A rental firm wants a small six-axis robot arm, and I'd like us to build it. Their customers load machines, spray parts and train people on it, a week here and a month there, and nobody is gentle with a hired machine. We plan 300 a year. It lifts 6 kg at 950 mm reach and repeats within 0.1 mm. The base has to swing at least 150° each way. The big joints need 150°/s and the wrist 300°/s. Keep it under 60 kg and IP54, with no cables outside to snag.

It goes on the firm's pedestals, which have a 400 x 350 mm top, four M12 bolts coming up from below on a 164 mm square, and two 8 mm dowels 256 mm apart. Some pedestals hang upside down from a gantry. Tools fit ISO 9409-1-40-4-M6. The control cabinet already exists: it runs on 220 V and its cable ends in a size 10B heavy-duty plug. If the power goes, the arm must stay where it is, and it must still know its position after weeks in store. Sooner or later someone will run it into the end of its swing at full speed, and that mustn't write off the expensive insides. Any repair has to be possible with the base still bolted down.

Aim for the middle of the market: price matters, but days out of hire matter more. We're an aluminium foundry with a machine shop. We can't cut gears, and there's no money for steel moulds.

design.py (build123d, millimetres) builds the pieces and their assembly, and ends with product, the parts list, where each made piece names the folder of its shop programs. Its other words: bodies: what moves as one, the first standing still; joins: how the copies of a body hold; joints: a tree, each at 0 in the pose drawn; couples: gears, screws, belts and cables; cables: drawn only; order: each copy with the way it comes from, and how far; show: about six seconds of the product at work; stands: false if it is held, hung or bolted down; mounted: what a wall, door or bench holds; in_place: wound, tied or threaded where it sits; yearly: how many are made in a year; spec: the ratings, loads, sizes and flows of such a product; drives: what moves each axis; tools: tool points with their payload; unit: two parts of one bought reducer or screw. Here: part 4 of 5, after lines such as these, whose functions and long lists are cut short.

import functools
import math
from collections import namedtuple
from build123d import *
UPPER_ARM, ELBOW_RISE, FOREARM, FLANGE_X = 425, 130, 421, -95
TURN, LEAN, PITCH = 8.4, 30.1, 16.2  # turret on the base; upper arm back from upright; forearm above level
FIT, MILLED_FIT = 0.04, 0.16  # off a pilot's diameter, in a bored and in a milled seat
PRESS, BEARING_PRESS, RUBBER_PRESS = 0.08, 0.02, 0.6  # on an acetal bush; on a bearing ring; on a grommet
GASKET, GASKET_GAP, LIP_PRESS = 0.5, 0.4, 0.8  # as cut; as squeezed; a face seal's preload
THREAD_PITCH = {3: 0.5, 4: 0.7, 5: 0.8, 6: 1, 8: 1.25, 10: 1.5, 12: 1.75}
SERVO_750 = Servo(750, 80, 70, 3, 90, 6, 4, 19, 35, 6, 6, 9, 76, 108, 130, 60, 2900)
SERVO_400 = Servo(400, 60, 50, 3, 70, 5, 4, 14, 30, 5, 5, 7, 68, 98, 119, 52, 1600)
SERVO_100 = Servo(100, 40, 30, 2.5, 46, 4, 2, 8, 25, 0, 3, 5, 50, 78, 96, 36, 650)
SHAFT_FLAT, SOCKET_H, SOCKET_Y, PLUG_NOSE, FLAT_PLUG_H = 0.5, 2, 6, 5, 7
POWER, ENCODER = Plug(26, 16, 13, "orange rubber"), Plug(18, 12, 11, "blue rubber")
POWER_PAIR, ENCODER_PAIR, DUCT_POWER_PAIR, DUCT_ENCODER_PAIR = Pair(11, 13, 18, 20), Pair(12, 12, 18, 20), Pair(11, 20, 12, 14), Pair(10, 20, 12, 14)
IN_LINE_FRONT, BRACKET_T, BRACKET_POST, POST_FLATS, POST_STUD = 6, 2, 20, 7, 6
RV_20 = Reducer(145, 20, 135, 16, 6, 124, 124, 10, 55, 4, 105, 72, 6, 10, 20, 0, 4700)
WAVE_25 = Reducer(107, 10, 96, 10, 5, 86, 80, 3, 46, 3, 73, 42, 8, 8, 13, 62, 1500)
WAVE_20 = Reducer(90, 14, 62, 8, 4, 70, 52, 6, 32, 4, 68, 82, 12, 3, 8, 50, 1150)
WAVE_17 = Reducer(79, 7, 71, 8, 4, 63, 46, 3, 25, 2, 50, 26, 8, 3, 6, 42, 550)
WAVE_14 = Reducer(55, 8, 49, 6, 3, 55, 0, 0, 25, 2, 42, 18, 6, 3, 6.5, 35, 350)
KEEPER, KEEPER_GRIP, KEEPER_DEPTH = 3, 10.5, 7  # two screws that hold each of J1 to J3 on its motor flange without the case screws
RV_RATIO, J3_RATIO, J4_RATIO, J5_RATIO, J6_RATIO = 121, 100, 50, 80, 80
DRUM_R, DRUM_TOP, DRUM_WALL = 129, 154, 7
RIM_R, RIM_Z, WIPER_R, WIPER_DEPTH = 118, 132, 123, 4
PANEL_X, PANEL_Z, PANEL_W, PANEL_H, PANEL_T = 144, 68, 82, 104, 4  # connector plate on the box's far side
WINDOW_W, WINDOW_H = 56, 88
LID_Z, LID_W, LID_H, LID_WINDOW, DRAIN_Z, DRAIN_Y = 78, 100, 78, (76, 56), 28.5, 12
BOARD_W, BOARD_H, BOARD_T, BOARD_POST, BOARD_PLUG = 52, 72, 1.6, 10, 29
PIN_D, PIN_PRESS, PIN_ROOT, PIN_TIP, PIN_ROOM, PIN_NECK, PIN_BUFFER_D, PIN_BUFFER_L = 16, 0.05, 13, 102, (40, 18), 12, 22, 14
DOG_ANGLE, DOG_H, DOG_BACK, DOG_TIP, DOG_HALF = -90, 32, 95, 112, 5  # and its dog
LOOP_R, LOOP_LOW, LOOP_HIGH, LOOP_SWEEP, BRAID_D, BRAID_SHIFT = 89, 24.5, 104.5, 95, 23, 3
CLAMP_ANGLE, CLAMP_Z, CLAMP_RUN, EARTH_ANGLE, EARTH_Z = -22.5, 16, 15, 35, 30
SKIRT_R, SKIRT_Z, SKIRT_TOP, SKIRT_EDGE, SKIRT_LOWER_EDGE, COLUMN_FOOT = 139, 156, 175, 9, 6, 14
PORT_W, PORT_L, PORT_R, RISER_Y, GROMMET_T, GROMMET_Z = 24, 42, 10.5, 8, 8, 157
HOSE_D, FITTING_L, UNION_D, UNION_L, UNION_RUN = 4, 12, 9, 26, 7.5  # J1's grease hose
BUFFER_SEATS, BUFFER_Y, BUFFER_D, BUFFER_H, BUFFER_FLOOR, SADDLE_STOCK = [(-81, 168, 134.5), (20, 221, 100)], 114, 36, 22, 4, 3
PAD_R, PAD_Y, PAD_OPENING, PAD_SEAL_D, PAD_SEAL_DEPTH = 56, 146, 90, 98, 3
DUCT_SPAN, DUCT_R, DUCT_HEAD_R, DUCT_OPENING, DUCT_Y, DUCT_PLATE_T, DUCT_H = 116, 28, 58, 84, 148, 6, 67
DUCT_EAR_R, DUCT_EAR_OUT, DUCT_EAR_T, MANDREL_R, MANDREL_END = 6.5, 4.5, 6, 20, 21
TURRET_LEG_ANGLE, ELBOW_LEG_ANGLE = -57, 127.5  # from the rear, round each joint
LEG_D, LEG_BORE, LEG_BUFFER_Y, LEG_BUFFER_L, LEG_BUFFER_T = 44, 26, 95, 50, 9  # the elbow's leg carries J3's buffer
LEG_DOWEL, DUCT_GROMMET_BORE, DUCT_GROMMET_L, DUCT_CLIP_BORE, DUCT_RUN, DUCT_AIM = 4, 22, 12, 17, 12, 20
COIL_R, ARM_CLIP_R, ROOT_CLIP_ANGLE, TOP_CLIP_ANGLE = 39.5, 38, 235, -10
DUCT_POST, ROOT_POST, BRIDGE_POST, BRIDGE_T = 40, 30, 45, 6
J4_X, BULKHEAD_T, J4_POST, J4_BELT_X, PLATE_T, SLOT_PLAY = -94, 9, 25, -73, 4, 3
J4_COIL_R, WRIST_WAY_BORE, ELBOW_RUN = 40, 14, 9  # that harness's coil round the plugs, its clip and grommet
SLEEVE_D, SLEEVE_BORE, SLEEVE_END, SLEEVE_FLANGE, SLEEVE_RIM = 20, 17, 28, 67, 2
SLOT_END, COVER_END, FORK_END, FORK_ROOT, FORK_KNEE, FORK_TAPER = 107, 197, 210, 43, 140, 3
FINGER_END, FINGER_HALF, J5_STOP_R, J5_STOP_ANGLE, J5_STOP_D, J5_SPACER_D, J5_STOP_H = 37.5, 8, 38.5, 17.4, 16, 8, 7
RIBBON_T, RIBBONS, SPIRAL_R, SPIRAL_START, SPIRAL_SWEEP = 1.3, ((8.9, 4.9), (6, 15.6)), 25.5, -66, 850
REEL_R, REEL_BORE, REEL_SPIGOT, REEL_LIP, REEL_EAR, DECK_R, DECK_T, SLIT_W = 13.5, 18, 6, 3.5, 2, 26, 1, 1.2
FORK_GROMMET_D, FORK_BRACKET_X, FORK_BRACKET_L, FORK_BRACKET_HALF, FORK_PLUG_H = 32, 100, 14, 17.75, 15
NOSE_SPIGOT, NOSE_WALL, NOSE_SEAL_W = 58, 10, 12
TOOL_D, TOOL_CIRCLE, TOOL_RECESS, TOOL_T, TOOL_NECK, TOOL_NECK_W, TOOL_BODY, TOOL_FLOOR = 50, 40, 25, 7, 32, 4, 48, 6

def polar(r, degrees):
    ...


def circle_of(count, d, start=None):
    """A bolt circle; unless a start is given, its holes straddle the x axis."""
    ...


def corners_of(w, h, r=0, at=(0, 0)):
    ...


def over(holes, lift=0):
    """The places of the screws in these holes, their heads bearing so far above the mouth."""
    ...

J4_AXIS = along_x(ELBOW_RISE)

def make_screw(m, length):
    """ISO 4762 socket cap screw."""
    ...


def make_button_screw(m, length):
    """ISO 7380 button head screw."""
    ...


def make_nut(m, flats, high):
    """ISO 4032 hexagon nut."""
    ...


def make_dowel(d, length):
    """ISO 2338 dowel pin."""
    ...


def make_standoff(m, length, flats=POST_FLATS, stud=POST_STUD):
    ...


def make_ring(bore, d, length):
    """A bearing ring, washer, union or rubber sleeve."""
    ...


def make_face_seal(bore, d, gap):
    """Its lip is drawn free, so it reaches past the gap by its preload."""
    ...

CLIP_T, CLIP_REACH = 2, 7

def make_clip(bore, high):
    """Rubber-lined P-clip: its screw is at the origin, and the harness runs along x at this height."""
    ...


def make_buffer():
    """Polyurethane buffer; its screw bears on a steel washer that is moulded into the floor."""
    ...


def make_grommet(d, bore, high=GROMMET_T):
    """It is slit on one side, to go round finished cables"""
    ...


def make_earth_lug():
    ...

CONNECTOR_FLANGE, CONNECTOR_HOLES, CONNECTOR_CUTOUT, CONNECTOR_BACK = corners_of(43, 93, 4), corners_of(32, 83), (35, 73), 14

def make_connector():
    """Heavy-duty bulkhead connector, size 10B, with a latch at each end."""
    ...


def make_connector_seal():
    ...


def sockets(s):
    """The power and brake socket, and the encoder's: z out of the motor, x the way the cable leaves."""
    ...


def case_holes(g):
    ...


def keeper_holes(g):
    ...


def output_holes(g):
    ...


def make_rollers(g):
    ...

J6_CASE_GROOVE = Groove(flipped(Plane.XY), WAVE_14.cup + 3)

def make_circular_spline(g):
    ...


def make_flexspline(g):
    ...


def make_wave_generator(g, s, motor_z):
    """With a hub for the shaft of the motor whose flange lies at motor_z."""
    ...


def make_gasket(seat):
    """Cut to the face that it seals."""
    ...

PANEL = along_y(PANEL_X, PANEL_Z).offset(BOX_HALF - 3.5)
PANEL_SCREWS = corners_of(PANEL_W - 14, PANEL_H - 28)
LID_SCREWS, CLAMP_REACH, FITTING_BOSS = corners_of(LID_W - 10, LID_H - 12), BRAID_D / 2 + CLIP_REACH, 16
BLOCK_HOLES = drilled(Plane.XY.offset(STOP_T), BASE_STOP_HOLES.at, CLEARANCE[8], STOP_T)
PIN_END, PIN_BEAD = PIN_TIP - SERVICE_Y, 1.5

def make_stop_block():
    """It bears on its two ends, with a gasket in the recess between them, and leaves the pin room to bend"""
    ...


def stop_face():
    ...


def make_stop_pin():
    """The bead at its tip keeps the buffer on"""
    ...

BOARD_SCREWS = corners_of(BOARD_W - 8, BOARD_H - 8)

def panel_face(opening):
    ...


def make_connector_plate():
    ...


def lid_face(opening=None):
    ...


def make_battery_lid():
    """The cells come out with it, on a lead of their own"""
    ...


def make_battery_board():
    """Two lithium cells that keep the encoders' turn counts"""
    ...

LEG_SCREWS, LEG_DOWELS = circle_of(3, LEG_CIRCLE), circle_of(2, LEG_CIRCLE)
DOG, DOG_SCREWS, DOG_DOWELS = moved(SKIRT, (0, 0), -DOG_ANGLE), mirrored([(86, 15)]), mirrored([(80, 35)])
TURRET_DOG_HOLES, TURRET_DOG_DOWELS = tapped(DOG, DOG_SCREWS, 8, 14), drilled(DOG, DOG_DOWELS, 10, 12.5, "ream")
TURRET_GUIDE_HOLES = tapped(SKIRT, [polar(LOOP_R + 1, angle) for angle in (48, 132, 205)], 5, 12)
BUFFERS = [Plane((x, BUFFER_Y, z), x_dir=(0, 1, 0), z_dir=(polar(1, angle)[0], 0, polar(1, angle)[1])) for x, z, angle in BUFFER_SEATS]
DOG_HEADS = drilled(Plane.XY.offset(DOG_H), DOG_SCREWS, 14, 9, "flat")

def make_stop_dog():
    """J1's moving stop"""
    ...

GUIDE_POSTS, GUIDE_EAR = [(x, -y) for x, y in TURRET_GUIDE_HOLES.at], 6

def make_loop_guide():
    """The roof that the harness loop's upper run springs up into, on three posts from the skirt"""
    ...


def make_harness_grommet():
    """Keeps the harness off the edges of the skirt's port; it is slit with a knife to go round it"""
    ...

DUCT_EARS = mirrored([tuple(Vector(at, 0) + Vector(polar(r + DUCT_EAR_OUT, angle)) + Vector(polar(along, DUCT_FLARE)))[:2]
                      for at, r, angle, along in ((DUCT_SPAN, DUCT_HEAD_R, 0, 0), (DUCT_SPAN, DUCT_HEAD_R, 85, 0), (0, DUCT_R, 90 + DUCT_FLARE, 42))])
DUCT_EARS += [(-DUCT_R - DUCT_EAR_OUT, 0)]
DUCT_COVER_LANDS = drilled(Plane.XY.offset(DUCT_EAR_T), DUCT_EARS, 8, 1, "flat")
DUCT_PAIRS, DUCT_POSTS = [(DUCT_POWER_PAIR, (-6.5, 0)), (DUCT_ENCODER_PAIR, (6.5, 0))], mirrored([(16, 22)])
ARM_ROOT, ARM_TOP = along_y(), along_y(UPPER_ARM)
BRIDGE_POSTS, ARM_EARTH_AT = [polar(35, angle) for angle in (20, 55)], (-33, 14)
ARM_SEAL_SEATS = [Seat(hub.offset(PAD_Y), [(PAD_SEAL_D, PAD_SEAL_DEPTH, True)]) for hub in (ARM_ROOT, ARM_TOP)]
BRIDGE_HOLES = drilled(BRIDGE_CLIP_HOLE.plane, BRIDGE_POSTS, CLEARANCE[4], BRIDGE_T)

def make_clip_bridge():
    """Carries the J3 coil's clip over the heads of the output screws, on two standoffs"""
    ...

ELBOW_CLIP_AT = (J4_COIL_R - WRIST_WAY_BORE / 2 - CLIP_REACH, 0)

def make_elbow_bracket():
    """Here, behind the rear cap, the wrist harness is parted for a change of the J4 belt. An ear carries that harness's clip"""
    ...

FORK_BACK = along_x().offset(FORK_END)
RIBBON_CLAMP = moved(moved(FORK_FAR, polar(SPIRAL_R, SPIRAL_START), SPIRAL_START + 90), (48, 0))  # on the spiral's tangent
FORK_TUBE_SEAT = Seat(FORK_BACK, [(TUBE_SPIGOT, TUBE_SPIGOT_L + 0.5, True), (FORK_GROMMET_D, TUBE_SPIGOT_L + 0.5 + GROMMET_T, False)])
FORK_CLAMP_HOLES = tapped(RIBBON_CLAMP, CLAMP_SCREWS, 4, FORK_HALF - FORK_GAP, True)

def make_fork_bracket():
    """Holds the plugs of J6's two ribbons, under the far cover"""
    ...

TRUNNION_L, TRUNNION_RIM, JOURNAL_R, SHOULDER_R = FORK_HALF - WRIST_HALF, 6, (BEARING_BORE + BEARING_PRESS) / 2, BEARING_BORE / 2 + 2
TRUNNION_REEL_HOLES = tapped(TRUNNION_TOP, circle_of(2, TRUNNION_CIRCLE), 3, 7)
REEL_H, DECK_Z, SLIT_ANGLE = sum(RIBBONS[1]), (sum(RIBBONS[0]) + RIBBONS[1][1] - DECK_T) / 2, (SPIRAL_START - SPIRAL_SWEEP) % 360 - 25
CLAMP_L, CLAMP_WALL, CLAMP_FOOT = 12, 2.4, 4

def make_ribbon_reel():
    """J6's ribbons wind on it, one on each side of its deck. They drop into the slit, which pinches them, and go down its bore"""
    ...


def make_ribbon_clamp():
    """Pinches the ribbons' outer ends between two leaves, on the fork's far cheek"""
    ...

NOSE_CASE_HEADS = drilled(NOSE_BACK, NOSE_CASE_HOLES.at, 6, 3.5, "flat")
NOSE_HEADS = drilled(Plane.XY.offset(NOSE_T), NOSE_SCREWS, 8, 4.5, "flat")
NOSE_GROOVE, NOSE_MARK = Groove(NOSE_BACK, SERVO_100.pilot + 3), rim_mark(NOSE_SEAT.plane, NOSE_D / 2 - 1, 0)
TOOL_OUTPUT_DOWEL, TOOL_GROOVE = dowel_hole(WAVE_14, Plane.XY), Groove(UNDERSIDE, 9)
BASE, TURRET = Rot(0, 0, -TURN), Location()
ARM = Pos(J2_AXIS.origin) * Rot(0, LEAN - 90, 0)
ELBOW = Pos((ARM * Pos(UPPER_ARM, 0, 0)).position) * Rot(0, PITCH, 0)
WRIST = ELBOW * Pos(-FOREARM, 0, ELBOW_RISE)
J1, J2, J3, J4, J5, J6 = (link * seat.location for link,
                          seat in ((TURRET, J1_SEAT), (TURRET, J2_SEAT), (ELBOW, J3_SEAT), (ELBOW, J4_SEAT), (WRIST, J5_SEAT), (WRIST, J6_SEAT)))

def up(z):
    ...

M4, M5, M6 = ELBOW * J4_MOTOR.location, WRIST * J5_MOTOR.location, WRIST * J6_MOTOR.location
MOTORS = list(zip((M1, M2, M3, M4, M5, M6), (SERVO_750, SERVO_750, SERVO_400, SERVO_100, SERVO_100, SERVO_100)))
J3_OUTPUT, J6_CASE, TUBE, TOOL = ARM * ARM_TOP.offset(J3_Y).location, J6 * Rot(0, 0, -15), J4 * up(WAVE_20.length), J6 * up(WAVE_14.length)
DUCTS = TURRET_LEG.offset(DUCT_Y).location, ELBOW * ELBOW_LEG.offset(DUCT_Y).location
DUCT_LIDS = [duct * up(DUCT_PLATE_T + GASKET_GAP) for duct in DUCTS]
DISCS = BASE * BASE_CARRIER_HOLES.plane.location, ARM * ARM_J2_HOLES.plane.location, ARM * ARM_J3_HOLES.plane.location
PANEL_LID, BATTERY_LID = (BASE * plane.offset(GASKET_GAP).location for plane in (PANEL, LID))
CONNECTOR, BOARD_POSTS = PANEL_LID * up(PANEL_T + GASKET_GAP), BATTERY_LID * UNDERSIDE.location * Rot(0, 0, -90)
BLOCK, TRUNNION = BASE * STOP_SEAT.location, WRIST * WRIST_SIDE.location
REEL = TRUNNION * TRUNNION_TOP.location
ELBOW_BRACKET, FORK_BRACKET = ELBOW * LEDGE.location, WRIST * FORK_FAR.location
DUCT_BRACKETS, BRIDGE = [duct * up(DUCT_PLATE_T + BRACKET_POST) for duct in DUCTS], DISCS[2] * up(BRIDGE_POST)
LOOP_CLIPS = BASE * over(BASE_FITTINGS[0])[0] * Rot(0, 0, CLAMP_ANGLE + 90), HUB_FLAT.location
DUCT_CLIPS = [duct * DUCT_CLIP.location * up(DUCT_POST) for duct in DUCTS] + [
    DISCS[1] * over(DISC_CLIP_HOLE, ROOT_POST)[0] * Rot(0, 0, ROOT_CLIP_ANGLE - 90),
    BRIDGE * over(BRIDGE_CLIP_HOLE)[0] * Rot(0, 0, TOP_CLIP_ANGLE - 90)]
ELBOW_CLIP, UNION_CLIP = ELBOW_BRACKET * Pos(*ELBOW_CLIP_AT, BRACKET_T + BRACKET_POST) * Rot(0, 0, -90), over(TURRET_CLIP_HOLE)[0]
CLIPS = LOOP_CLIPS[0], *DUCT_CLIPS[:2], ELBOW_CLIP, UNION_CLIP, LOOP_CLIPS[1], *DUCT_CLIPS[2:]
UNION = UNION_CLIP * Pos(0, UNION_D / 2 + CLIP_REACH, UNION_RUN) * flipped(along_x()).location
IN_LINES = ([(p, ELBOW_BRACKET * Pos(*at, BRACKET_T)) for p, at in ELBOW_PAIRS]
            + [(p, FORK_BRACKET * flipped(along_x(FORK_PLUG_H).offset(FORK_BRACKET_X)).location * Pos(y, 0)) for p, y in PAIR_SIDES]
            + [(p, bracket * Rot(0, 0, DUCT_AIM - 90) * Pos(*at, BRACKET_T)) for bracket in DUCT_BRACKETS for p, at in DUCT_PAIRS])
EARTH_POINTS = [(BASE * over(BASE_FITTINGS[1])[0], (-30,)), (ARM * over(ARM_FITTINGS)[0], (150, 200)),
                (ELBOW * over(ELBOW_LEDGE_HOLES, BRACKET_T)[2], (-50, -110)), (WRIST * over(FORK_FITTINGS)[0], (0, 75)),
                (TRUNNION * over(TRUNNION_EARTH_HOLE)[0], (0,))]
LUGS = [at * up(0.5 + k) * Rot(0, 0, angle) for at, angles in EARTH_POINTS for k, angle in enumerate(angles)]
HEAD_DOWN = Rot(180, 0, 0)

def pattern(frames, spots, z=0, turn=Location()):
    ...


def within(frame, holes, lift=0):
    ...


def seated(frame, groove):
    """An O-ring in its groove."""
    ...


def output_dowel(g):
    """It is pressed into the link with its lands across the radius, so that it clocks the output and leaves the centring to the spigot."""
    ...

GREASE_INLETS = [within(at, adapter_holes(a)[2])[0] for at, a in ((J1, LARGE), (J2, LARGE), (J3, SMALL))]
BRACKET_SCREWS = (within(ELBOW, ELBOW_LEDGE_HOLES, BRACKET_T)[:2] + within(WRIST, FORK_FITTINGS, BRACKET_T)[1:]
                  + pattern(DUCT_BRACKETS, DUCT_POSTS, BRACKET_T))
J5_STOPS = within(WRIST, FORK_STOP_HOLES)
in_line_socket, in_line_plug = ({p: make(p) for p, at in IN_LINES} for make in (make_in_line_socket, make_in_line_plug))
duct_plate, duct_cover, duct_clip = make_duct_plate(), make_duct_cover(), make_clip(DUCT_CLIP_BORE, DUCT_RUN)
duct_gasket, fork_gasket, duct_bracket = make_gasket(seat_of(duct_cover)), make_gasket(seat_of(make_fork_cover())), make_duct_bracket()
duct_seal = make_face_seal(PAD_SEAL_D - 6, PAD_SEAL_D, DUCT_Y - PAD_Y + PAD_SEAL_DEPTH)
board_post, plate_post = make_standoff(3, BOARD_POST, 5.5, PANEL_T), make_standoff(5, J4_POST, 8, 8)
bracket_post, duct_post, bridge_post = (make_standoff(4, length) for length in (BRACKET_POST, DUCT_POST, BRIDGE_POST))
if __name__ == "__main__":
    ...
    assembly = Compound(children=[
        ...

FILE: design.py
        *[at * make_ring(6.2, J5_SPACER_D, J5_STOP_H) for at in J5_STOPS],  # J5 stop spacer
        *[at * make_ring(J5_SPACER_D, J5_STOP_D, J5_STOP_H - 0.5) for at in J5_STOPS],  # J5 stop buffer
        *[at * up(J5_STOP_H) * make_button_screw(6, 16) for at in J5_STOPS],  # J5 stop screw

        J6_CASE * make_circular_spline(WAVE_14),  # J6 circular spline-1
        J6 * make_rollers(WAVE_14),  # J6 crossed rollers-1
        J6 * make_flexspline(WAVE_14),  # J6 flexspline-1
        J6 * make_wave_generator(WAVE_14, SERVO_100, -NOSE_WALL),  # J6 wave generator-1
        M6 * up(SERVO_100.reach + SERVO_100.tip - 1) * make_screw(3, 8),  # J6 shaft screw-1
        *[at * make_screw(3, 12) for at in within(J6, NOSE_CASE_HEADS, -NOSE_CASE_HEADS.depth)],  # J6 case screw
        *[at * make_screw(3, 12) for at in pattern([TOOL], output_holes(WAVE_14), TOOL_FLOOR)],  # Tool flange screw
        J6 * output_dowel(WAVE_14),  # J6 dowel-1
        seated(J6_CASE, J6_CASE_GROOVE),  # J6 case O-ring-1
        seated(J6, NOSE_GROOVE),  # Servo 100 O-ring-1
        seated(TOOL, TOOL_GROOVE),  # Tool flange O-ring-1
        *[at * make_screw(4, 12) for at in within(J6, NOSE_HEADS, -NOSE_HEADS.depth)],  # Nose screw

        *[at * duct_plate for at in DUCTS],  # Duct plate
        *[at * duct_gasket for at in DUCT_LIDS],  # Duct gasket
        *[at * duct_cover for at in DUCT_LIDS],  # Duct cover
        *[ARM * seat.plane.offset(-PAD_SEAL_DEPTH).location * duct_seal for seat in ARM_SEAL_SEATS],  # Duct seal
        *[at * make_screw(4, 16) for at in pattern(DUCTS, LEG_SCREWS, DUCT_PLATE_T)],  # Duct plate screw
        *[at * make_screw(4, 10) for at in pattern(DUCT_LIDS, DUCT_EARS, DUCT_EAR_T - DUCT_COVER_LANDS.depth)],  # Duct cover screw
        DUCTS[1] * up(LEG_BUFFER_Y - DUCT_Y) * make_ring(LEG_D, LEG_D + 2 * LEG_BUFFER_T, LEG_BUFFER_L),  # Leg buffer-1
        *[at * make_dowel(LEG_DOWEL, 10) for at in pattern(DUCTS, LEG_DOWELS, -5.5)],  # Leg dowel
        *[at * up(DUCT_PLATE_T - DUCT_GROMMET_L) * make_grommet(LEG_BORE, DUCT_GROMMET_BORE, DUCT_GROMMET_L) for at in DUCTS],  # Duct grommet
        *[at * duct_bracket for at in DUCT_BRACKETS],  # Duct bracket
        *[at * bracket_post for at in pattern(DUCTS, DUCT_POSTS, DUCT_PLATE_T) + [ELBOW_CLIP * up(-BRACKET_POST)]],  # Bracket standoff
        ELBOW_BRACKET * Pos(*ELBOW_CLIP_AT) * HEAD_DOWN * make_nut(4, POST_FLATS, 3.2),  # Standoff nut-1
        *[at * up(-DUCT_POST) * duct_post for at in DUCT_CLIPS[:2]],  # Duct standoff
        DUCT_CLIPS[2] * up(-ROOT_POST) * make_standoff(4, ROOT_POST),  # Root standoff-1
        *[at * bridge_post for at in pattern(DISCS[2:], BRIDGE_POSTS)],  # Bridge standoff
        BRIDGE * make_clip_bridge(),  # Clip bridge-1
        *[at * make_screw(4, 12) for at in within(BRIDGE, BRIDGE_HOLES)],  # Bridge screw
        Pos(LOOP_R, 0, GROMMET_Z) * make_harness_grommet(),  # Harness grommet-1
        WRIST * FORK_BACK.offset(-FORK_TUBE_SEAT.steps[1][1]).location * make_grommet(FORK_GROMMET_D, WRIST_WAY_BORE),  # Fork grommet-1
        REEL * make_ribbon_reel(),  # Ribbon reel-1
        *[at * make_button_screw(3, 8) for at in within(TRUNNION, TRUNNION_REEL_HOLES, REEL_EAR)],  # Reel screw
        WRIST * RIBBON_CLAMP.location * make_ribbon_clamp(),  # Ribbon clamp-1
        *[at * make_screw(4, 12) for at in within(WRIST, FORK_CLAMP_HOLES, CLAMP_FOOT)],  # Clamp screw
        TURRET * make_loop_guide(),  # Loop guide-1
        *[at * make_screw(5, 16) for at in over(TURRET_GUIDE_HOLES, GUIDE_EAR)],  # Loop guide screw
        *[at * duct_clip for at in DUCT_CLIPS],  # Duct clip
        *[at * make_clip(BRAID_D, CLAMP_RUN) for at in LOOP_CLIPS],  # Base clip
        ELBOW_CLIP * make_clip(WRIST_WAY_BORE, ELBOW_RUN),  # Elbow clip-1
        *[at * up(CLIP_T) * make_screw(4, 8) for at in CLIPS],  # Clip screw
        ELBOW_BRACKET * make_elbow_bracket(),  # Elbow bracket-1
        FORK_BRACKET * make_fork_bracket(),  # Fork bracket-1
        *[at * make_screw(4, 8) for at in BRACKET_SCREWS],  # Bracket screw
        *[at * in_line_socket[p] for p, at in IN_LINES if p is POWER_PAIR],  # Power socket
        *[at * in_line_socket[p] for p, at in IN_LINES if p is ENCODER_PAIR],  # Encoder socket
        *[at * in_line_plug[p] for p, at in IN_LINES if p is POWER_PAIR],  # Power line plug
        *[at * in_line_plug[p] for p, at in IN_LINES if p is ENCODER_PAIR],  # Encoder line plug
        *[at * in_line_socket[p] for p, at in IN_LINES if p is DUCT_POWER_PAIR],  # Duct power socket
        *[at * in_line_socket[p] for p, at in IN_LINES if p is DUCT_ENCODER_PAIR],  # Duct encoder socket
        *[at * in_line_plug[p] for p, at in IN_LINES if p is DUCT_POWER_PAIR],  # Duct power line plug
        *[at * in_line_plug[p] for p, at in IN_LINES if p is DUCT_ENCODER_PAIR],  # Duct encoder line plug

        *[at * make_ring(4.3, 8, 0.5) for at, angles in EARTH_POINTS],  # Earth washer
        *[at * make_earth_lug() for at in LUGS],  # Earth lug
        *[at * up(0.5 + len(angles)) * make_screw(4, 10) for at, angles in EARTH_POINTS[:4]],  # Earth screw
        EARTH_POINTS[4][0] * up(1.5) * make_button_screw(4, 10),  # Wrist earth screw-1

        BLOCK * make_stop_block(),  # Stop block-1
        BLOCK * up(GASKET_GAP) * make_gasket(stop_face()),  # Stop gasket-1
        *[at * make_screw(8, 30) for at in within(BLOCK, BLOCK_HOLES)],  # Stop screw
        BLOCK * make_stop_pin(),  # Stop pin-1
        BLOCK * up(PIN_END + PIN_BEAD) * make_ring(PIN_NECK - RUBBER_PRESS, PIN_BUFFER_D, PIN_BUFFER_L),  # Stop buffer-1
        DOG.location * make_stop_dog(),  # Stop dog-1
        *[at * make_dowel(10, 24) for at in over(TURRET_DOG_DOWELS, -12)],  # Dog dowel
        *[at * make_screw(8, 35) for at in over(TURRET_DOG_HOLES, DOG_H - DOG_HEADS.depth)],  # Dog screw
        *[seat.location * make_buffer() for seat in BUFFERS],  # J2 buffer
        *[seat.location * up(BUFFER_FLOOR) * make_button_screw(6, 12) for seat in BUFFERS],  # J2 buffer screw

        up(DRUM_TOP - WIPER_DEPTH) * make_face_seal(2 * RIM_R + 2, 2 * WIPER_R, SKIRT_Z - DRUM_TOP + WIPER_DEPTH),  # Face seal-1
        PANEL_LID * make_connector_plate(),  # Connector plate-1
        PANEL_LID * make_gasket(panel_face((WINDOW_W, WINDOW_H))),  # Connector gasket-1
        *[at * make_screw(5, 12) for at in pattern([PANEL_LID], PANEL_SCREWS, PANEL_T)],  # Connector plate screw
        CONNECTOR * make_connector(),  # Connector-1
        CONNECTOR * make_connector_seal(),  # Connector seal-1
        *[at * make_screw(4, 8) for at in pattern([CONNECTOR], CONNECTOR_HOLES, 4)],  # Connector screw
        BATTERY_LID * make_battery_lid(),  # Battery lid-1
        BATTERY_LID * make_gasket(lid_face(LID_WINDOW)),  # Battery gasket-1
        *[at * make_screw(4, 12) for at in pattern([BATTERY_LID], LID_SCREWS, PANEL_T)],  # Battery lid screw
        *[at * board_post for at in pattern([BOARD_POSTS], BOARD_SCREWS)],  # Board standoff
        BOARD_POSTS * up(BOARD_POST) * make_battery_board(),  # Battery board-1
        *[at * make_screw(3, 6) for at in pattern([BOARD_POSTS], BOARD_SCREWS, BOARD_POST + BOARD_T)],  # Board screw
    ])


# ================================================================ harness
def spot(frame, x=0, y=0, z=0):
    return (frame * Pos(x, y, z)).position


def way(frame, x=0, y=0, z=1):
    return spot(frame, x, y, z) - frame.position


Station = namedtuple("Station", "body at heading")


def station(body, frame, at, heading):
    return Station(body, spot(frame, *at), way(frame, *heading).normalized())


def turned_back(s):
    return s._replace(heading=-s.heading)


def link(start, end, radius, frame, out, *corners, back):
    """From one station to another: straight out, round these corners of the frame, and straight in."""
    points = [start.at, start.at + start.heading * out, *(spot(frame, *c) for c in corners), end.at - end.heading * back, end.at]
    points, stations = [at for at, after in zip(points, points[1:]) if (after - at).length > 0.01] + [end.at], []
    for before, at, after in zip(points, points[1:], points[2:]):
        heading, onward = (at - before).normalized(), (after - at).normalized()
        reach = radius * math.tan(math.radians(heading.get_angle(onward) / 2))
        stations += [Station(start.body, at - heading * reach, heading), Station(start.body, at + onward * reach, onward)]
    return [start, *stations, end]


def coil(bodies, frame, *knots):
    """Turns round the frame's z through knots of radius, angle and height. Its two halves move with the two bodies."""
    points = [Vector(knots[0])]
    for a, b in zip(knots, knots[1:]):
        count = math.ceil(abs(b[1] - a[1]) / 45)
        points += [Vector(a) + (Vector(b) - Vector(a)) * (k + 1) / count for k in range(count)]
    stations = []
    for k, (r, angle, z) in enumerate(points):
        dr, turn, dz = points[min(k + 1, len(points) - 1)] - points[max(k - 1, 0)]
        stations.append(station(bodies[2 * k >= len(points)], frame * Rot(0, 0, angle), (r, 0, z), (dr, r * math.radians(turn), dz)))
    return stations


def lay(stations, slot, left=None):
    """One cable, which keeps its slot in the bundle round every bend. The slot counts sideways and downward at the start."""
    heading, laid = stations[0].heading, []
    left = Vector(0, 0, 1).cross(heading).normalized() if left is None else left
    aside = left * slot[0] + left.cross(heading) * slot[1]
    for s in stations:
        if (axis := heading.cross(s.heading)).length > 1e-6:
            aside = aside.rotate(Axis((0, 0, 0), axis), heading.get_angle(s.heading))
        laid.append(s._replace(at=s.at + aside))
        heading = s.heading
    return laid


def clip_way(body, clip, bore, high, sense=1):
    """In and out of a P-clip."""
    return [station(body, clip, (sense * x, bore / 2 + CLIP_REACH, high), (sense, 0, 0)) for x in (-5, 5)]


BEND, FLEX, ARM_LINE = 20, 3.1, 127.7  # a fixed bend is FLEX diameters at least
SOCKET_BACK, BOX_RUN = PANEL.origin.Y + 2 * GASKET_GAP + PANEL_T - CONNECTOR_BACK, CLAMP_Z + CLAMP_RUN + BRAID_SHIFT


def connector_pin(x=0, z=0):
    return station("base", BASE, (PANEL_X + x, SOCKET_BACK, PANEL_Z + z), (0, -1, 0))


# A service loop in the box lets the connector plate come out.
BASE_CLIP = clip_way("base", LOOP_CLIPS[0], BRAID_D, CLAMP_RUN + BRAID_SHIFT, -1)
SERVICE_LOOP = link(connector_pin(), BASE_CLIP[0], 29, BASE, 19, (112, 19, PANEL_Z), (112, -66, PANEL_Z), (171, -66, PANEL_Z), (171, -24, PANEL_Z),
                    (171, 10, BOX_RUN), (171, 55, BOX_RUN), back=91) + BASE_CLIP[1:]
# Between its two clips the J1 loop rolls in a loose braided sleeve, between the trough and the guide. Its bend moves half as far as J1.
# The thick cables lie outside, on 8 diameters' radius, and the others have 7 or more.
LOOP_END, LOOP_BEND = CLAMP_ANGLE - LOOP_SWEEP - TURN / 2, (LOOP_HIGH - LOOP_LOW) / 2
LOW_RUN = coil(("base", "base"), TURRET, (LOOP_R, -65, LOOP_LOW), (LOOP_R, LOOP_END, LOOP_LOW))
HIGH_RUN = coil(("turret", "turret"), TURRET, (LOOP_R, LOOP_END, LOOP_HIGH), (LOOP_R, CLAMP_ANGLE - 3, LOOP_HIGH))
TURRET_CLIP = clip_way("turret", LOOP_CLIPS[1], BRAID_D, CLAMP_RUN, -1)[1]
ROLLING_BEND = coil(("base", "turret"), TURRET, *((LOOP_R, LOOP_END - math.degrees(ahead / LOOP_R), LOOP_LOW + LOOP_BEND + z)
                                                  for ahead, z in (polar(LOOP_BEND, angle) for angle in range(-90, 91, 30))))
J1_LOOP = LOW_RUN + ROLLING_BEND[1:-1] + HIGH_RUN
RISER = station("turret", TURRET, (LOOP_R, RISER_Y, GROMMET_Z + GROMMET_T), (0, 0, 1))
TO_TURRET = J1_LOOP + link(TURRET_CLIP._replace(at=TURRET_CLIP.at - Vector(0, 0, BRAID_SHIFT)), RISER, 27.5, TURRET, 4.5, back=RISER.at.Z - LOOP_HIGH)

LEGS = [station(body, duct, (0, 0, -50), (0, 0, 1)) for body, duct in zip(("turret", "elbow"), DUCTS)]
TO_LEG = TO_TURRET + link(RISER, LEGS[0], BEND, TURRET, 37.7, (61, 21, 202.7), (42, 52, 202.7), back=41)
TO_ELBOW = link(turned_back(LEGS[1]), station("elbow", ELBOW, (-48, 40, 92), (1, 0, 0)), BEND, ELBOW, 30, back=22)
# No cable inside the robot has a jacket. A motor's cores are bunched as power and as encoder; in the coils each twisted set lies by itself.
POWER_D, ENCODER_D, EARTH_D, SET_DS = 4.5, 4, 2.4, (3.5, 2.2, 2.8, 2.6)  # the sets: phases, brake, data, encoder supply
SET_PLUGS = POWER, POWER, ENCODER, ENCODER
BUNDLE, EARTH_SLOT = [(0, 0)] + circle_of(7, 10.8), polar(7.3, 5 * 360 / 7)
SOCKET_PINS, EARTH_PIN = corners_of(4.6, 4.8), (0, -7)
TURRET_SLOTS, ELBOW_SLOTS = {POWER: (1, 7, 6, 5), ENCODER: (2, 0, 4, 3)}, {POWER: (0, 3, 4, 5), ENCODER: (1, 2, 6, 7)}  # in each leg, pin by pin

# The arm's harness crosses J2 and J3 as a helical coil between a clip on each link: it bends and doesn't twist. Its 17 sets make a bundle
# of 14.4, in clips of 17 that a wrap of rubber tape fills. From stop to stop J2's coil goes from 702 to 474 degrees and J3's from 792 to 538,
# so that each opens from R 30 to R 45 at most, between a mandrel of R 20.7 and a wall of R 53. The turns lie 17.7 apart or more, and
# every set bends on 7 diameters or more. The phases lie in the middle, and the brakes and the earth wire on the side of their plug.
COIL_BEND, COIL_START, DUCT_LINE = 16, DUCT_AIM - LEAN, DUCT_Y + DUCT_PLATE_T + DUCT_POST + DUCT_RUN
OUTER_SLOTS = circle_of(13, 11.6, 0)
ARM_SETS = [(d, p, slot, (across, 3.5 * (row - 1.5))) for d, p, across, slots in zip(SET_DS, SET_PLUGS, (4, 8.5, -4.5, -8.5), (
    [polar(2.5, angle) for angle in (-135, -45, 45, 135)], [OUTER_SLOTS[k] for k in (-2, -1, 1, 2)], [OUTER_SLOTS[k] for k in (-3, -5, 5, 3)],
    [OUTER_SLOTS[k] for k in (-4, -6, 6, 4)])) for row, slot in enumerate(slots)]
ARM_EARTH = OUTER_SLOTS[0], (10.5, 0)


def duct_coil(k, hub, start, end, *dive):
    """From a duct's plugs through its clip, round the coil to the arm's clip, and down into the arm."""
    body, aim, top = LEGS[k].body, DUCT_BRACKETS[k] * Rot(0, 0, DUCT_AIM), BRACKET_T + DUCT_POWER_PAIR.end
    clip = clip_way("upper arm", DUCT_CLIPS[k + 2], DUCT_CLIP_BORE, DUCT_RUN)
    low = (ARM.inverse() * Pos(clip[0].at)).position.Y
    turns = coil((body, "upper arm"), ARM * hub.location, (COIL_R, start, DUCT_LINE), (COIL_R, end + 45, low + 2))
    along = station("upper arm", ARM, (*ARM_RUN[k], 0), (1 - 2 * k, 0, 0))
    return ([station(body, aim, (0, 0, top), (0, 0, 1)), station(body, aim, (COIL_BEND, 0, top + COIL_BEND), (1, 0, 0))]
            + clip_way(body, DUCT_CLIPS[k], DUCT_CLIP_BORE, DUCT_RUN) + turns + clip[:1]
            + link(clip[1], along, COIL_BEND, ARM, *dive[:-1], back=dive[-1]))


ARM_RUN = (60, ARM_LINE), (330, ARM_LINE)
DUCT_COILS = (duct_coil(0, ARM_ROOT, COIL_START - TURRET_LEG_ANGLE, ROOT_CLIP_ANGLE - 720, 28, (-22, 152, 2), 9),
              duct_coil(1, ARM_TOP, COIL_START - ELBOW_LEG_ANGLE + PITCH, TOP_CLIP_ANGLE - 720, 19, 46))

# The wrist's harness is held by the elbow's clip and by the fork's grommet, and lies free for 635 mm between them: a turn and a third
# round the elbow's plugs, a cone in to the J4 axis, and along that. J4's 195 degrees twist it by 307 degrees a metre.
# Its nine sets make a bundle of 11.5, in a clip and a grommet of 14 that a wrap of rubber tape fills.
J4_COIL = coil(("elbow", "elbow"), ELBOW * J4_AXIS.location, (J4_COIL_R, -45, 64), (J4_COIL_R, -125, 61), (J4_COIL_R, -325, 48.5),
               (J4_COIL_R, -485, 47), (J4_COIL_R - 2, -530, 37), (28, -565, 12), (13, -582, -20))
J4_RUN = clip_way("elbow", ELBOW_CLIP, WRIST_WAY_BORE, ELBOW_RUN) + J4_COIL + [
    station("elbow", ELBOW, (J4_X + SLEEVE_END + 2, 0, ELBOW_RISE), (-1, 0, 0)), station("forearm", WRIST, (FORK_END - 12, 0, 0), (-1, 0, 0))]
J4_SLOTS, SET_PINS = circle_of(8, 8, -67.5), (1.2, -1.8, 1.4, -1.4)


def cable(d, finish, stations):
    kept = [s for s, after in zip(stations, stations[1:]) if (s.at - after.at).length > 0.05] + stations[-1:]
    return {"d": d, "finish": finish, "through": [list(s) for s in kept]}


def trunk(onward, slot):
    return lay(SERVICE_LOOP, slot) + lay(onward, slot)


def motor_plug(body, axis, p, aside=0):
    (motor, s), high = MOTORS[axis - 1], p.high if axis < 6 else FLAT_PLUG_H
    return station(body, motor * sockets(s)[p].location, (p.long / 2 + 2, aside, high / 2), (-1, 0, 0))


def line_socket(body, k, pin=(0, 0)):
    return station(body, IN_LINES[k][1], (*pin, -IN_LINES[k][0].back), (0, 0, 1))


def line_plug(body, k, pin=(0, 0)):
    return station(body, IN_LINES[k][1], (*pin, IN_LINES[k][0].end), (0, 0, 1))


def lug(body, k):
    return station(body, LUGS[k - 1], (16, 0, 2.5), (-1, 0, 0))


def joined(d, frame, *parts):
    """A cable's way from its parts: lists of stations, and between two of them the way (out, corners, back) from the one to the other."""
    stations = []
    for k, part in enumerate(parts):
        stations += part if isinstance(part, list) else link(stations[-1], parts[k + 1][0], FLEX * d, frame, *part[:-1], back=part[-1])
    return stations


def run(d, finish, frame, *parts):
    return cable(d, finish, joined(d, frame, *parts))


def to_motor(axis, p, d, slot, *tail):
    return run(d, p.finish, TURRET, trunk(TO_TURRET, slot), tail, [motor_plug("turret", axis, p)])


def to_duct(p, slot, pin):
    return cable(POWER_D if p is POWER else ENCODER_D, p.finish, trunk(TO_LEG, slot) + [line_socket("turret", 6 + (p is ENCODER), pin)])


def from_duct(k, slot, pin):
    """Out of a duct's plugs, and round its coil into the arm."""
    left = way(DUCT_BRACKETS[k] * Rot(0, 0, DUCT_AIM), 0, 1, 0)
    return lay(DUCT_COILS[k], pin, left)[:2] + lay(DUCT_COILS[k], slot, left)[2:]


def to_second_duct(slot, pin):
    return [turned_back(s) for s in from_duct(1, (slot[0], -slot[1]), (pin[0], -pin[1]))[::-1]]


def down_elbow(p, slot, pin):
    return [turned_back(line_socket("elbow", 8 + (p is ENCODER), pin))] + lay(TO_ELBOW, slot)


def in_elbow(p, pin, tail, end):
    return run(POWER_D if p is POWER else ENCODER_D, p.finish, ELBOW, down_elbow(p, BUNDLE[ELBOW_SLOTS[p][pin]], SOCKET_PINS[pin]), tail, [end])


def wrist_set(k, head, tail):
    """The first four sets are J6's, which end at the fork's bracket, and the others J5's."""
    p, pin = SET_PLUGS[k % 4], SET_PINS[k % 4]
    end = line_socket("forearm", 4 + k // 2, (0, pin)) if k < 4 else motor_plug("forearm", 5, p, pin)
    start = joined(SET_DS[k % 4], ELBOW, [line_plug("elbow", k // 2, (0, 2 * pin))], head, lay(J4_RUN, J4_SLOTS[k]))
    return run(SET_DS[k % 4], p.finish, WRIST, start, tail, [end])


def ribbon_way(z):
    """J5's clock spring, under the far cover: through the clamp, in a flat spiral down to the reel, and through its slit.
    From stop to stop it has 2 to 2.75 turns between R 14.2 (11 thicknesses) and R 27, inside the cover's R 29."""
    clamp = [station("forearm", WRIST * RIBBON_CLAMP.location, (x * CLAMP_L / 2, 0, TRUNNION_RIM + z), (-1, 0, 0)) for x in (1, -1)]
    turns = coil(("forearm", "wrist"), REEL, (SPIRAL_R, SPIRAL_START, z), (REEL_R + 0.7, SPIRAL_START - SPIRAL_SWEEP, z))
    return clamp + turns + [station("wrist", REEL * Rot(0, 0, SLIT_ANGLE), (REEL_BORE / 2, 0, z), (-1, 0, 0))]


def j6_ribbon(k, p, head, tail):
    """At both ends its cores are split apart, to take the turns into the plugs."""
    wide, edge = RIBBONS[k]
    return run(RIBBON_T, p.finish, WRIST, [line_plug("forearm", 4 + k)], head, ribbon_way(edge + wide / 2), tail, [motor_plug("wrist", 6, p)])


def earth_wire(frame, *parts):
    return run(EARTH_D, "yellow plastic", frame, *parts)


cables = [
    to_motor(1, POWER, 5.5, (-2.8, 10), 19, (57, -26, 180), (34, -44, 178), 19),
    to_motor(1, ENCODER, ENCODER_D, (-6.6, 7.1), 5, (63, -13, 195), (16, -64, 191), 35),
    to_motor(2, POWER, 5.5, (2.8, 10), 31, (52, -9, 239), (26, -15, 269), 16),
    to_motor(2, ENCODER, ENCODER_D, (6.6, 7.1), 52, (58, 2, 246), (28, -4, 290), 60),
    *(to_duct(p, BUNDLE[slot], pin) for p, slots in TURRET_SLOTS.items() for slot, pin in zip(slots, SOCKET_PINS)),
    *(cable(d, p.finish, from_duct(0, slot, pin) + to_second_duct(slot, pin)) for d, p, slot, pin in ARM_SETS),
    in_elbow(POWER, 1, (10, (-26, 16, 62), 4), motor_plug("elbow", 3, POWER)),
    in_elbow(ENCODER, 1, (8, (-23, 25, 64), 3), motor_plug("elbow", 3, ENCODER)),
    in_elbow(POWER, 2, (2, 2), motor_plug("elbow", 4, POWER)),
    in_elbow(ENCODER, 0, (4, 20), motor_plug("elbow", 4, ENCODER)),
    in_elbow(POWER, 3, (7, 7), line_socket("elbow", 0)),
    in_elbow(ENCODER, 2, (4, (-34, 38, 104), 6), line_socket("elbow", 1)),
    in_elbow(POWER, 0, (8, 7), line_socket("elbow", 2)),
    in_elbow(ENCODER, 3, (6, 5), line_socket("elbow", 3)),
    wrist_set(0, (13, 17), (6, (159, 48, -5), 3)),
    wrist_set(1, (9, 8), (4, (164, 39, 16), 4)),
    wrist_set(2, (9, 9), (8, 40)),
    wrist_set(3, (2, (70, 13, 137), 12), (7, (161, 52, 21), 3)),
    wrist_set(4, (21, 21), (5, 16)),
    wrist_set(5, (30, 29), (2, 20)),
    wrist_set(6, (6, (71, 11, 142), 17), (2, 25)),
    wrist_set(7, (11, (57, 31, 152), 10), (7, 5)),
    j6_ribbon(0, POWER, (5, 5), (10, 4)),
    j6_ribbon(1, ENCODER, (5, 5), (4, 28)),
    run(3, "yellow plastic", BASE, [connector_pin(-8, 20)], (71, (79, -8, 85), (89, 15, 35), 15), [lug("base", 1)]),
    cable(EARTH_D, "yellow plastic", trunk(TO_LEG, EARTH_SLOT) + [line_socket("turret", 6, EARTH_PIN)]),
    earth_wire(ARM, from_duct(0, *ARM_EARTH), (1, (223, 121, 1), 3), [lug("upper arm", 2)]),
    earth_wire(ARM, [turned_back(lug("upper arm", 3))], (10, 14), to_second_duct(*ARM_EARTH)[1:]),
    earth_wire(ELBOW, down_elbow(POWER, EARTH_SLOT, EARTH_PIN), (2, (-27, 32, 106), 16), [lug("elbow", 4)]),
    earth_wire(WRIST, joined(EARTH_D, ELBOW, [turned_back(lug("elbow", 5))], (10, (57, 11, 150), 7), J4_RUN), (7, 41), [lug("forearm", 6)]),
    run(RIBBON_T, "yellow plastic", WRIST, [turned_back(lug("forearm", 7))], (4, 3), ribbon_way(RIBBONS[0][1] + RIBBON_T / 2),
        (1, (5, 67, 8), 13), [lug("wrist", 8)]),
    run(2.5, "red plastic", BASE, [connector_pin(8, 24)], (30, (108, 9, 90), (78, 68, 67), (42, 79, 40), 31),
        [station("base", BOARD_POSTS, (0, BOARD_PLUG, BOARD_POST + BOARD_T + 7), (0, 0, -1))]),
    run(HOSE_D, "white plastic", TURRET, [station("turret", GREASE_INLETS[0], (0, 0, FITTING_L), (0, 0, 1))],
        (127, (-25, -42, 256), (-57, -60, 246), 15), [station("turret", UNION, (0, 0, -UNION_L / 2), (0, 0, 1))]),
    cable(BRAID_D, "grey plastic", lay(BASE_CLIP, (0, BRAID_SHIFT)) + lay(J1_LOOP, (0, BRAID_SHIFT)) + [TURRET_CLIP]),
]


# ================================================================ product
def copies(name, last, first=1):
    return [f"{name}-{k}" for k in range(first, last + 1)]


def share(name, each, k):
    """The k-th set of a piece that comes in sets."""
    return copies(name, each * k, each * (k - 1) + 1)


def one(k, *names):
    return [f"{name}-{k}" for name in names]


def frame_of(watts, k):
    """The parts of a servo that stand still."""
    parts = "housing", "stator", "brake", "encoder", "oil seal"
    return one(k, *(f"Servo {watts} {part}" for part in parts)) + share(f"Servo {watts} bearing", 2, k)


def servo(watts, k):
    return frame_of(watts, k) + [f"Servo {watts} rotor-{k}"]


def plugs(axis):
    return one(axis, "Power plug", "Encoder plug")


def rv_fixed(k):
    return [f"RV case-{k}"] + share("RV main bearing", 2, k)


def rv_output(k):
    return [f"RV carrier-{k}"] + share("RV disc", 2, k)


def rv_inlet(k):
    return ["Hose fitting-1" if k == 1 else "Grease extension-1"]


def rv_mount(k):
    return (frame_of(750, k) + plugs(k) + rv_fixed(k) + one(k, "Large motor flange", "RV spigot O-ring", "Servo 750 O-ring")
            + share("Servo 750 screw", 4, k) + share("RV case screw", RV_20.count, k) + share("Keeper screw", 2, k) + rv_inlet(k))


def wave_unit(axis):
    return one(1, *(f"J{axis} {part}" for part in ("circular spline", "crossed rollers", "flexspline", "wave generator")))


def in_lines(half, *pairs):
    return [f"{kind} {half}-{k}" for k in pairs for kind in ("Power", "Encoder")]


def duct_lines(half, k):
    return [f"Duct {kind} {half}-{k}" for kind in ("power", "encoder")]


def duct(k):
    return (one(k, "Duct plate", "Duct gasket", "Duct cover", "Duct clip", "Duct grommet", "Duct bracket", "Duct standoff")
            + share("Duct plate screw", 3, k) + share("Leg dowel", 2, k) + share("Duct cover screw", len(DUCT_EARS), k) + [f"Clip screw-{k + 1}"]
            + share("Bracket standoff", 2, k) + share("Bracket screw", 2, k + 2) + duct_lines("socket", k) + duct_lines("line plug", k))


def lugs(k):
    return {1: ["Earth lug-1"], 5: ["Earth lug-8"]}.get(k) or copies("Earth lug", 2 * k - 1, 2 * k - 2)


def earth(k):
    return [f"Earth washer-{k}", *lugs(k), f"Earth screw-{k}" if k < 5 else "Wrist earth screw-1"]


def made(material, finish, *names):
    return {name: {"folder": name.lower().replace(" ", "_"), "material": material, "finish": finish} for name in names}


def bought(name, material, finish, grams, threads=()):
    return {"bought": name, "material": material, "finish": finish, "grams": round(grams, 1), "threads": list(threads)}


def threads(spots, m, start, end, male=False):
    return [{"male": male, "d": m, "pitch": THREAD_PITCH[m], "from": [*at, start], "to": [*at, end]} for at in spots]


def servo_pieces(s):
    name = f"AC servo motor {s.watts} W 220 V 3000 rpm with oil seal, 24 V brake and 17-bit multi-turn encoder"
    parts = {"housing": ("aluminium", "black paint", 0.239), "stator": ("copper", "copper", 0.25), "bearing": ("steel", "steel", 0.011),
             "rotor": ("steel", "steel", 0.2), "brake": ("steel", "dark grey paint", 0.25), "encoder": ("PC", "red plastic", 0.038),
             "oil seal": (NBR, "black rubber", 0.001)}
    return {f"Servo {s.watts} {part}": bought(name, material, finish, s.grams * part_of,
                                              threads([(0, 0)], s.tip, s.reach, s.reach - 2.5 * s.tip) if part == "rotor" else ())
            for part, (material, finish, part_of) in parts.items()}


def output_threads(g):
    return threads(output_holes(g), g.out_screw, g.length, g.length - g.out_depth)


def keeper_threads(g):
    return threads(keeper_holes(g), KEEPER, 0, KEEPER_DEPTH)


def standoff(length):
    return bought(f"hexagon standoff M4 x {length}, male and female", "steel", "zinc steel", 0.32 * length,
                  threads([(0, 0)], 4, 0, -POST_STUD, True) + threads([(0, 0)], 4, length, length - 10))


def diamond_pin(d):
    return bought(f"diamond locating pin {d} x {2 * d}, hardened and ground, shank p6, head {d - FIT:g} h6", "steel", "steel", 0.01 * d ** 3)


def wave_pieces(axis, g, name, case_threads, out_threads):
    case, output = (0.39, 0.43) if g is WAVE_20 else (0.58, 0.24)
    return {f"J{axis} circular spline": bought(name, "steel", "steel", case * g.grams, case_threads),
            f"J{axis} crossed rollers": bought(name, "steel", "chrome", 0.017 * g.grams),
            f"J{axis} flexspline": bought(name, "steel", "blackened steel", output * g.grams, out_threads),
            f"J{axis} wave generator": bought(name, "steel", "steel", 0.163 * g.grams)}


def put(names, frame=None, towards=(0, 0, 1), travel=80):
    """One step of the assembly: the copies come in from this side of the frame."""
    step = {"put": [names] if isinstance(names, str) else names}
    return step if frame is None else {**step, "from": way(frame, *towards), "travel": travel}


def steered(name, frame, *moves):
    return {"put": [name], "path": [way(frame, *move) for move in moves]}


def group(name, *steps):
    return {"group": name, "steps": list(steps)}


BACK, ACROSS = (0, 0, -1), (1, 0, 0)


def rv_drive(k, frame):
    return group(f"J{k} drive", put(f"Large motor flange-{k}"), put(rv_inlet(k), frame, BACK), put(f"Servo 750 O-ring-{k}", frame, BACK),
                 put(servo(750, k), frame, BACK, 160), put(share("Servo 750 screw", 4, k), frame, BACK, 160), put(f"RV spigot O-ring-{k}", frame),
                 put(rv_fixed(k) + rv_output(k) + [f"RV input gear-{k}"], frame), put(share("Keeper screw", 2, k), frame, BACK, 160),
                 put(f"Input gear screw-{k}", frame))


def plugged(axis, frame, *moves):
    """Each plug is brought in along these moves, taken from its socket outward, and pushed home."""
    home = way(MOTORS[axis - 1][0], PLUG_NOSE + 0.3, 0, 0)
    return [{"put": [name], "path": [home] + [way(frame, *move) for move in moves]} for name in plugs(axis)]


def closed(frame, gasket, cover, screws):
    return put(gasket, frame), put(cover, frame), put(screws, frame)


def earthed(k, travel=80):
    return [put(name, EARTH_POINTS[k - 1][0], travel=travel) for name in earth(k)]


def clipped(name, k, travel=80):
    return put(name, CLIPS[k - 1], travel=travel), put(f"Clip screw-{k}", CLIPS[k - 1], travel=travel)


def duct_plate_steps(k):
    """Seal and plate go on before any harness is threaded."""
    frame = DUCTS[k - 1]
    return (put(f"Duct seal-{k}", frame), *closed(frame, share("Leg dowel", 2, k), f"Duct plate-{k}", share("Duct plate screw", 3, k)),
            put(f"Duct grommet-{k}", frame), put(share("Bracket standoff", 2, k) + [f"Duct standoff-{k}"], frame),
            group(f"duct bracket {k}", put(f"Duct bracket-{k}"), put(duct_lines("socket", k), frame, BACK, 30)),
            put(f"@duct bracket {k}", frame), put(share("Bracket screw", 2, k + 2), frame))


def duct_cover_steps(k):
    frame = DUCTS[k - 1]
    return (*clipped(f"Duct clip-{k + 2}", k + 6), *clipped(f"Duct clip-{k}", k + 1), put(duct_lines("line plug", k), frame, travel=30),
            *closed(frame, f"Duct gasket-{k}", f"Duct cover-{k}", share("Duct cover screw", len(DUCT_EARS), k)))


def hinge(name, on, moves, frame, axis=(0, 0, 1), travel=None, pose=0):
    joint = {"name": name, "type": "hinge", "on": on, "moves": moves, "at": frame.position, "axis": way(frame, *axis)}
    return {**joint, "range": [round(end - pose, 1) for end in travel]} if travel else joint


def drive(joint, watts, k, rated, peak, speed):
    return {"joint": joint, "by": [f"Servo {watts} housing-{k}", f"Servo {watts} rotor-{k}"], "rated": rated, "peak": peak,
            "speed": speed, "brake": True}


BLUE, GREY = "#0404f4 paint", "#9d9690 paint"
CAST, BAR, SHEET = "aluminium A356", "aluminium 6061-T6", "aluminium 5052-H32"
STEEL, ALLOY, MILD, ACETAL, NYLON, NBR = "steel C45", "alloy steel 42CrMo4", "mild steel S235", "acetal (POM)", "PA12", "rubber NBR"
RV_NAME = f"two-stage cycloidal reducer RV-20E, {RV_RATIO}:1, with main bearings and input gear"
SCREWS = {"ISO4762 M3x6": ["Board screw"], "ISO4762 M3x8": ["Fork cover screw", "J6 shaft screw"], "ISO4762 M3x10": ["J5 output screw"],
          "ISO4762 M3x12": ["J6 case screw", "Tool flange screw"], "ISO4762 M3x16": ["Trunnion screw", "Keeper screw"],
          "ISO4762 M3x20": ["J4 output screw"],
          "ISO4762 M4x8": ["Clip screw", "Bracket screw", "Connector screw"], "ISO4762 M4x10": ["Servo 100 screw", "Earth screw", "Duct cover screw"],
          "ISO4762 M4x12": ["Rear cap screw", "J5 plate screw", "Nose screw", "Battery lid screw", "Bridge screw", "Clamp screw"],
          "ISO4762 M4x16": ["Cap screw", "J4 case screw", "Duct plate screw"],
          "ISO4762 M5x12": ["J3 shaft screw", "J4 plate screw", "Connector plate screw"], "ISO4762 M5x16": ["Loop guide screw"],
          "ISO4762 M5x20": ["Servo 400 screw", "Tube screw"], "ISO4762 M5x40": ["J3 case screw"],
          "ISO4762 M6x20": ["Servo 750 screw"], "ISO4762 M6x30": ["Input gear screw"], "ISO4762 M6x45": ["RV case screw"],
          "ISO4762 M8x30": ["J3 output screw", "Stop screw"], "ISO4762 M8x35": ["Dog screw"],
          "ISO4762 M10x35": ["RV carrier screw"], "ISO7380 M3x8": ["Tail screw", "Reel screw"], "ISO7380 M4x10": ["Wrist earth screw"],
          "ISO7380 M4x16": ["J5 case screw"], "ISO7380 M6x12": ["J2 buffer screw"], "ISO7380 M6x16": ["J5 stop screw"],
          "ISO4026 M3x5": ["Pulley screw"], "ISO4026 M6x8": ["Grease plug"], "ISO4026 M10x10": ["Skirt plug"], "ISO4026 M12x12": ["Drain plug"]}

O_RINGS = {"RV spigot": "124x1.5", "RV face": "36x2", "J3 case": "84x1.5", "J3 face": "22x2", "Servo 750": "74x1.5", "Servo 400": "54x1.5",
           "Servo 100": "33x1.5", "J5 face": "15x1.5", "J6 case": "38x1.5", "Tool flange": "9x1.5", "Tube": "70x1.5"}
DOWELS = {"Tube": "5x10", "Trunnion": "4x8", "Dog": "10x24", "Leg": "4x10"}
FLAT_PLUGS = one(1, "Flat power plug", "Flat encoder plug")

# Screws are class 12.9 and go in with medium threadlocker, which also seals the through holes and the grease plugs.
# On their steel discs the M10 carrier screws take 73 N m and the M8 of J3 take 37 N m. At a friction of 0.12 these joints hold 950 and
# 470 N m, against the reducers' shock ratings of 833 and 370.
product = {
    "name": "Six-axis industrial robot arm",
    "yearly": 300,
    "pieces": {
        # The six links come from the foundry solution treated and aged to T6.
        # Shoulder cap and elbow cap are each printed, on the finished paint:
        # "Before drawing the motor of J2 or J3, take the tool off and sling both elbow and forearm. The brake comes out with the motor."
        **made(CAST, GREY, "Base"),
        **made(CAST, BLUE, "Turret", "Upper arm", "Elbow housing", "Fork", "Wrist body", "Shoulder cap", "Elbow cap", "Rear cap",
               "Fork cover", "Duct cover"),
        **made(BAR, BLUE, "Forearm tube", "Wrist nose", "Duct plate"),
        **made(BAR, "aluminium", "Large motor flange", "Small motor flange", "Pulley", "Hollow pulley", "Clip bridge"),
        **made(SHEET, BLUE, "Tail cover"),
        **made(NBR, "#101080 rubber", "Harness grommet",
               *(f"{name} gasket" for name in ("Shoulder", "Elbow", "Rear", "Fork", "Duct", "Stop", "Tail", "Nose", "Connector", "Battery"))),
        **made(MILD, "zinc steel", "Connector plate", "Battery lid", "J4 motor plate", "J5 motor plate", "Elbow bracket", "Fork bracket",
               "Duct bracket", "Stop pin"),
        **made(STEEL, "blackened steel", "Trunnion", "Carrier disc", "J3 disc"),
        **made(ALLOY, "blackened steel", "Stop block", "Stop dog"),
        **made(STEEL, BLUE, "Tool flange"),
        **made(ACETAL, "white plastic", "Cable sleeve"),
        **made(NYLON, "white plastic", "Loop guide", "Ribbon reel", "Ribbon clamp"),
        **made("FR4", "green plastic", "Battery board"),
        **servo_pieces(SERVO_750), **servo_pieces(SERVO_400), **servo_pieces(SERVO_100),
        "RV case": bought(RV_NAME, "steel", "blackened steel", 0.33 * RV_20.grams, keeper_threads(RV_20)),
        "RV main bearing": bought(RV_NAME, "steel", "chrome", 0.035 * RV_20.grams),
        "RV carrier": bought(RV_NAME, "steel", "steel", 0.43 * RV_20.grams, output_threads(RV_20)),
        "RV disc": bought(RV_NAME, "steel", "steel", 0.07 * RV_20.grams),
        "RV input gear": bought(RV_NAME, "steel", "blackened steel", 0.03 * RV_20.grams),
        **wave_pieces(3, WAVE_25, f"strain wave reducer size 25, {J3_RATIO}:1, with crossed-roller bearing", keeper_threads(WAVE_25),
                      output_threads(WAVE_25)),
        **wave_pieces(4, WAVE_20, f"hollow strain wave reducer size 20, {J4_RATIO}:1, with crossed-roller bearing",
                      threads(case_holes(WAVE_20), WAVE_20.screw, 0, 10), ()),
        **wave_pieces(5, WAVE_17, f"flat strain wave reducer size 17, {J5_RATIO}:1, with crossed-roller bearing and input shaft", (),
                      output_threads(WAVE_17)),
        **wave_pieces(6, WAVE_14, f"flat strain wave reducer size 14, {J6_RATIO}:1, with crossed-roller bearing",
                      threads(case_holes(WAVE_14), WAVE_14.screw, 0, WAVE_14.thick), output_threads(WAVE_14)),
        "Wrist bearing inner ring": bought("ball bearing 6810-2RS C3, 50 x 65 x 7", "steel", "steel", 20),
        "Wrist bearing outer ring": bought("ball bearing 6810-2RS C3, 50 x 65 x 7", "steel", "steel", 32),
        "J4 belt": bought("toothed belt HTD 213-3M-6", "rubber CR", "black rubber", 4),
        "J5 belt": bought("toothed belt HTD 360-3M-6", "rubber CR", "black rubber", 6),
        "Lip seal": bought("radial shaft seal 90 x 100 x 7", NBR, "#101080 rubber", 20),
        "Face seal": bought("axial face seal 238 x 246 x 6", NBR, "black rubber", 18),
        "Duct seal": bought("axial face seal 92 x 98 x 5", NBR, "black rubber", 4),
        "Stop buffer": bought("polyurethane tube 95 Shore A, 11.4 x 22, cut to 14", "rubber", "black rubber", 4),
        "J2 buffer": bought("polyurethane buffer 95 Shore A, 36 x 22, with steel washer", "rubber", "black rubber", 26),
        "Leg buffer": bought("polyurethane tube 95 Shore A, 44 x 62, cut to 50", "rubber", "black rubber", 90),
        "J5 stop buffer": bought("polyurethane tube 95 Shore A, 8 x 16, cut to 6.5", "rubber", "black rubber", 1),
        "J5 stop spacer": bought("spacer sleeve 6.2 x 8 x 7", "steel", "zinc steel", 1),
        "Duct grommet": bought("slit cable grommet 26 x 12 with a bore of 22", NBR, "black rubber", 2),
        "Fork grommet": bought("slit cable grommet 32 x 8 with a bore of 14", NBR, "black rubber", 7),
        "Power plug": bought("latched 6-pole motor and brake plug, 250 V 15 A", "PBT-GF30 V0", "black plastic", 9),
        "Encoder plug": bought("latched 7-pole shielded encoder plug, 30 V 1 A", "PBT-GF30 V0", "black plastic", 5),
        "Flat power plug": bought("latched flat 6-pole motor and brake plug, 250 V 5 A", "PBT-GF30 V0", "black plastic", 4),
        "Flat encoder plug": bought("latched flat 7-pole shielded encoder plug, 30 V 1 A", "PBT-GF30 V0", "black plastic", 3),
        "Duct power socket": bought("latched 25-pole snap-in socket, 250 V 5 A", "PBT-GF30 V0", "black plastic", 7),
        "Duct encoder socket": bought("latched 28-pole shielded snap-in socket, 30 V 1 A", "PBT-GF30 V0", "black plastic", 7),
        "Duct power line plug": bought("latched 25-pole in-line plug, 250 V 5 A", "PBT-GF30 V0", "black plastic", 6),
        "Duct encoder line plug": bought("latched 28-pole shielded in-line plug, 30 V 1 A", "PBT-GF30 V0", "black plastic", 6),
        "Power socket": bought("latched 6-pole snap-in socket, 250 V 5 A", "PBT-GF30 V0", "black plastic", 5),
        "Encoder socket": bought("latched 7-pole shielded snap-in socket, 30 V 1 A", "PBT-GF30 V0", "black plastic", 6),
        "Power line plug": bought("latched 6-pole in-line plug, 250 V 5 A", "PBT-GF30 V0", "black plastic", 4),
        "Encoder line plug": bought("latched 7-pole shielded in-line plug, 30 V 1 A", "PBT-GF30 V0", "black plastic", 5),
        "Connector": bought("latched heavy-duty connector size 10B, 20 poles 500 V 16 A and 36 poles 50 V 4 A, with earth",
                            "aluminium A380", "grey paint", 210),
        "Connector seal": bought("flange gasket for a heavy-duty connector size 10B", NBR, "black rubber", 1),
        "Base clip": bought("rubber-lined P-clip 23", "steel", "zinc steel", 11),
        "Duct clip": bought("rubber-lined P-clip 17", "steel", "zinc steel", 8),
        "Elbow clip": bought("rubber-lined P-clip 14", "steel", "zinc steel", 7),
        "Union clip": bought("rubber-lined P-clip 9", "steel", "zinc steel", 5),
        "Earth lug": bought("ring cable lug M4, with the barrel for its wire", "copper", "tin", 1.5),
        "Earth washer": bought("toothed lock washer M4", "steel", "zinc steel", 0.2),
        "Hose fitting": bought("straight push-in fitting M6 for 4 mm grease hose", "brass", "brass", 4, threads([(0, 0)], 6, 0, -6, True)),
        "Hose union": bought("grease nipple DIN 71412 A on a push-in union for 4 mm hose", "brass", "brass", 9),
        "Grease extension": bought("grease nipple DIN 71412 A on an extension M6 x 100", "steel", "zinc steel", 42,
                                   threads([(0, 0)], 6, 0, -6, True)),
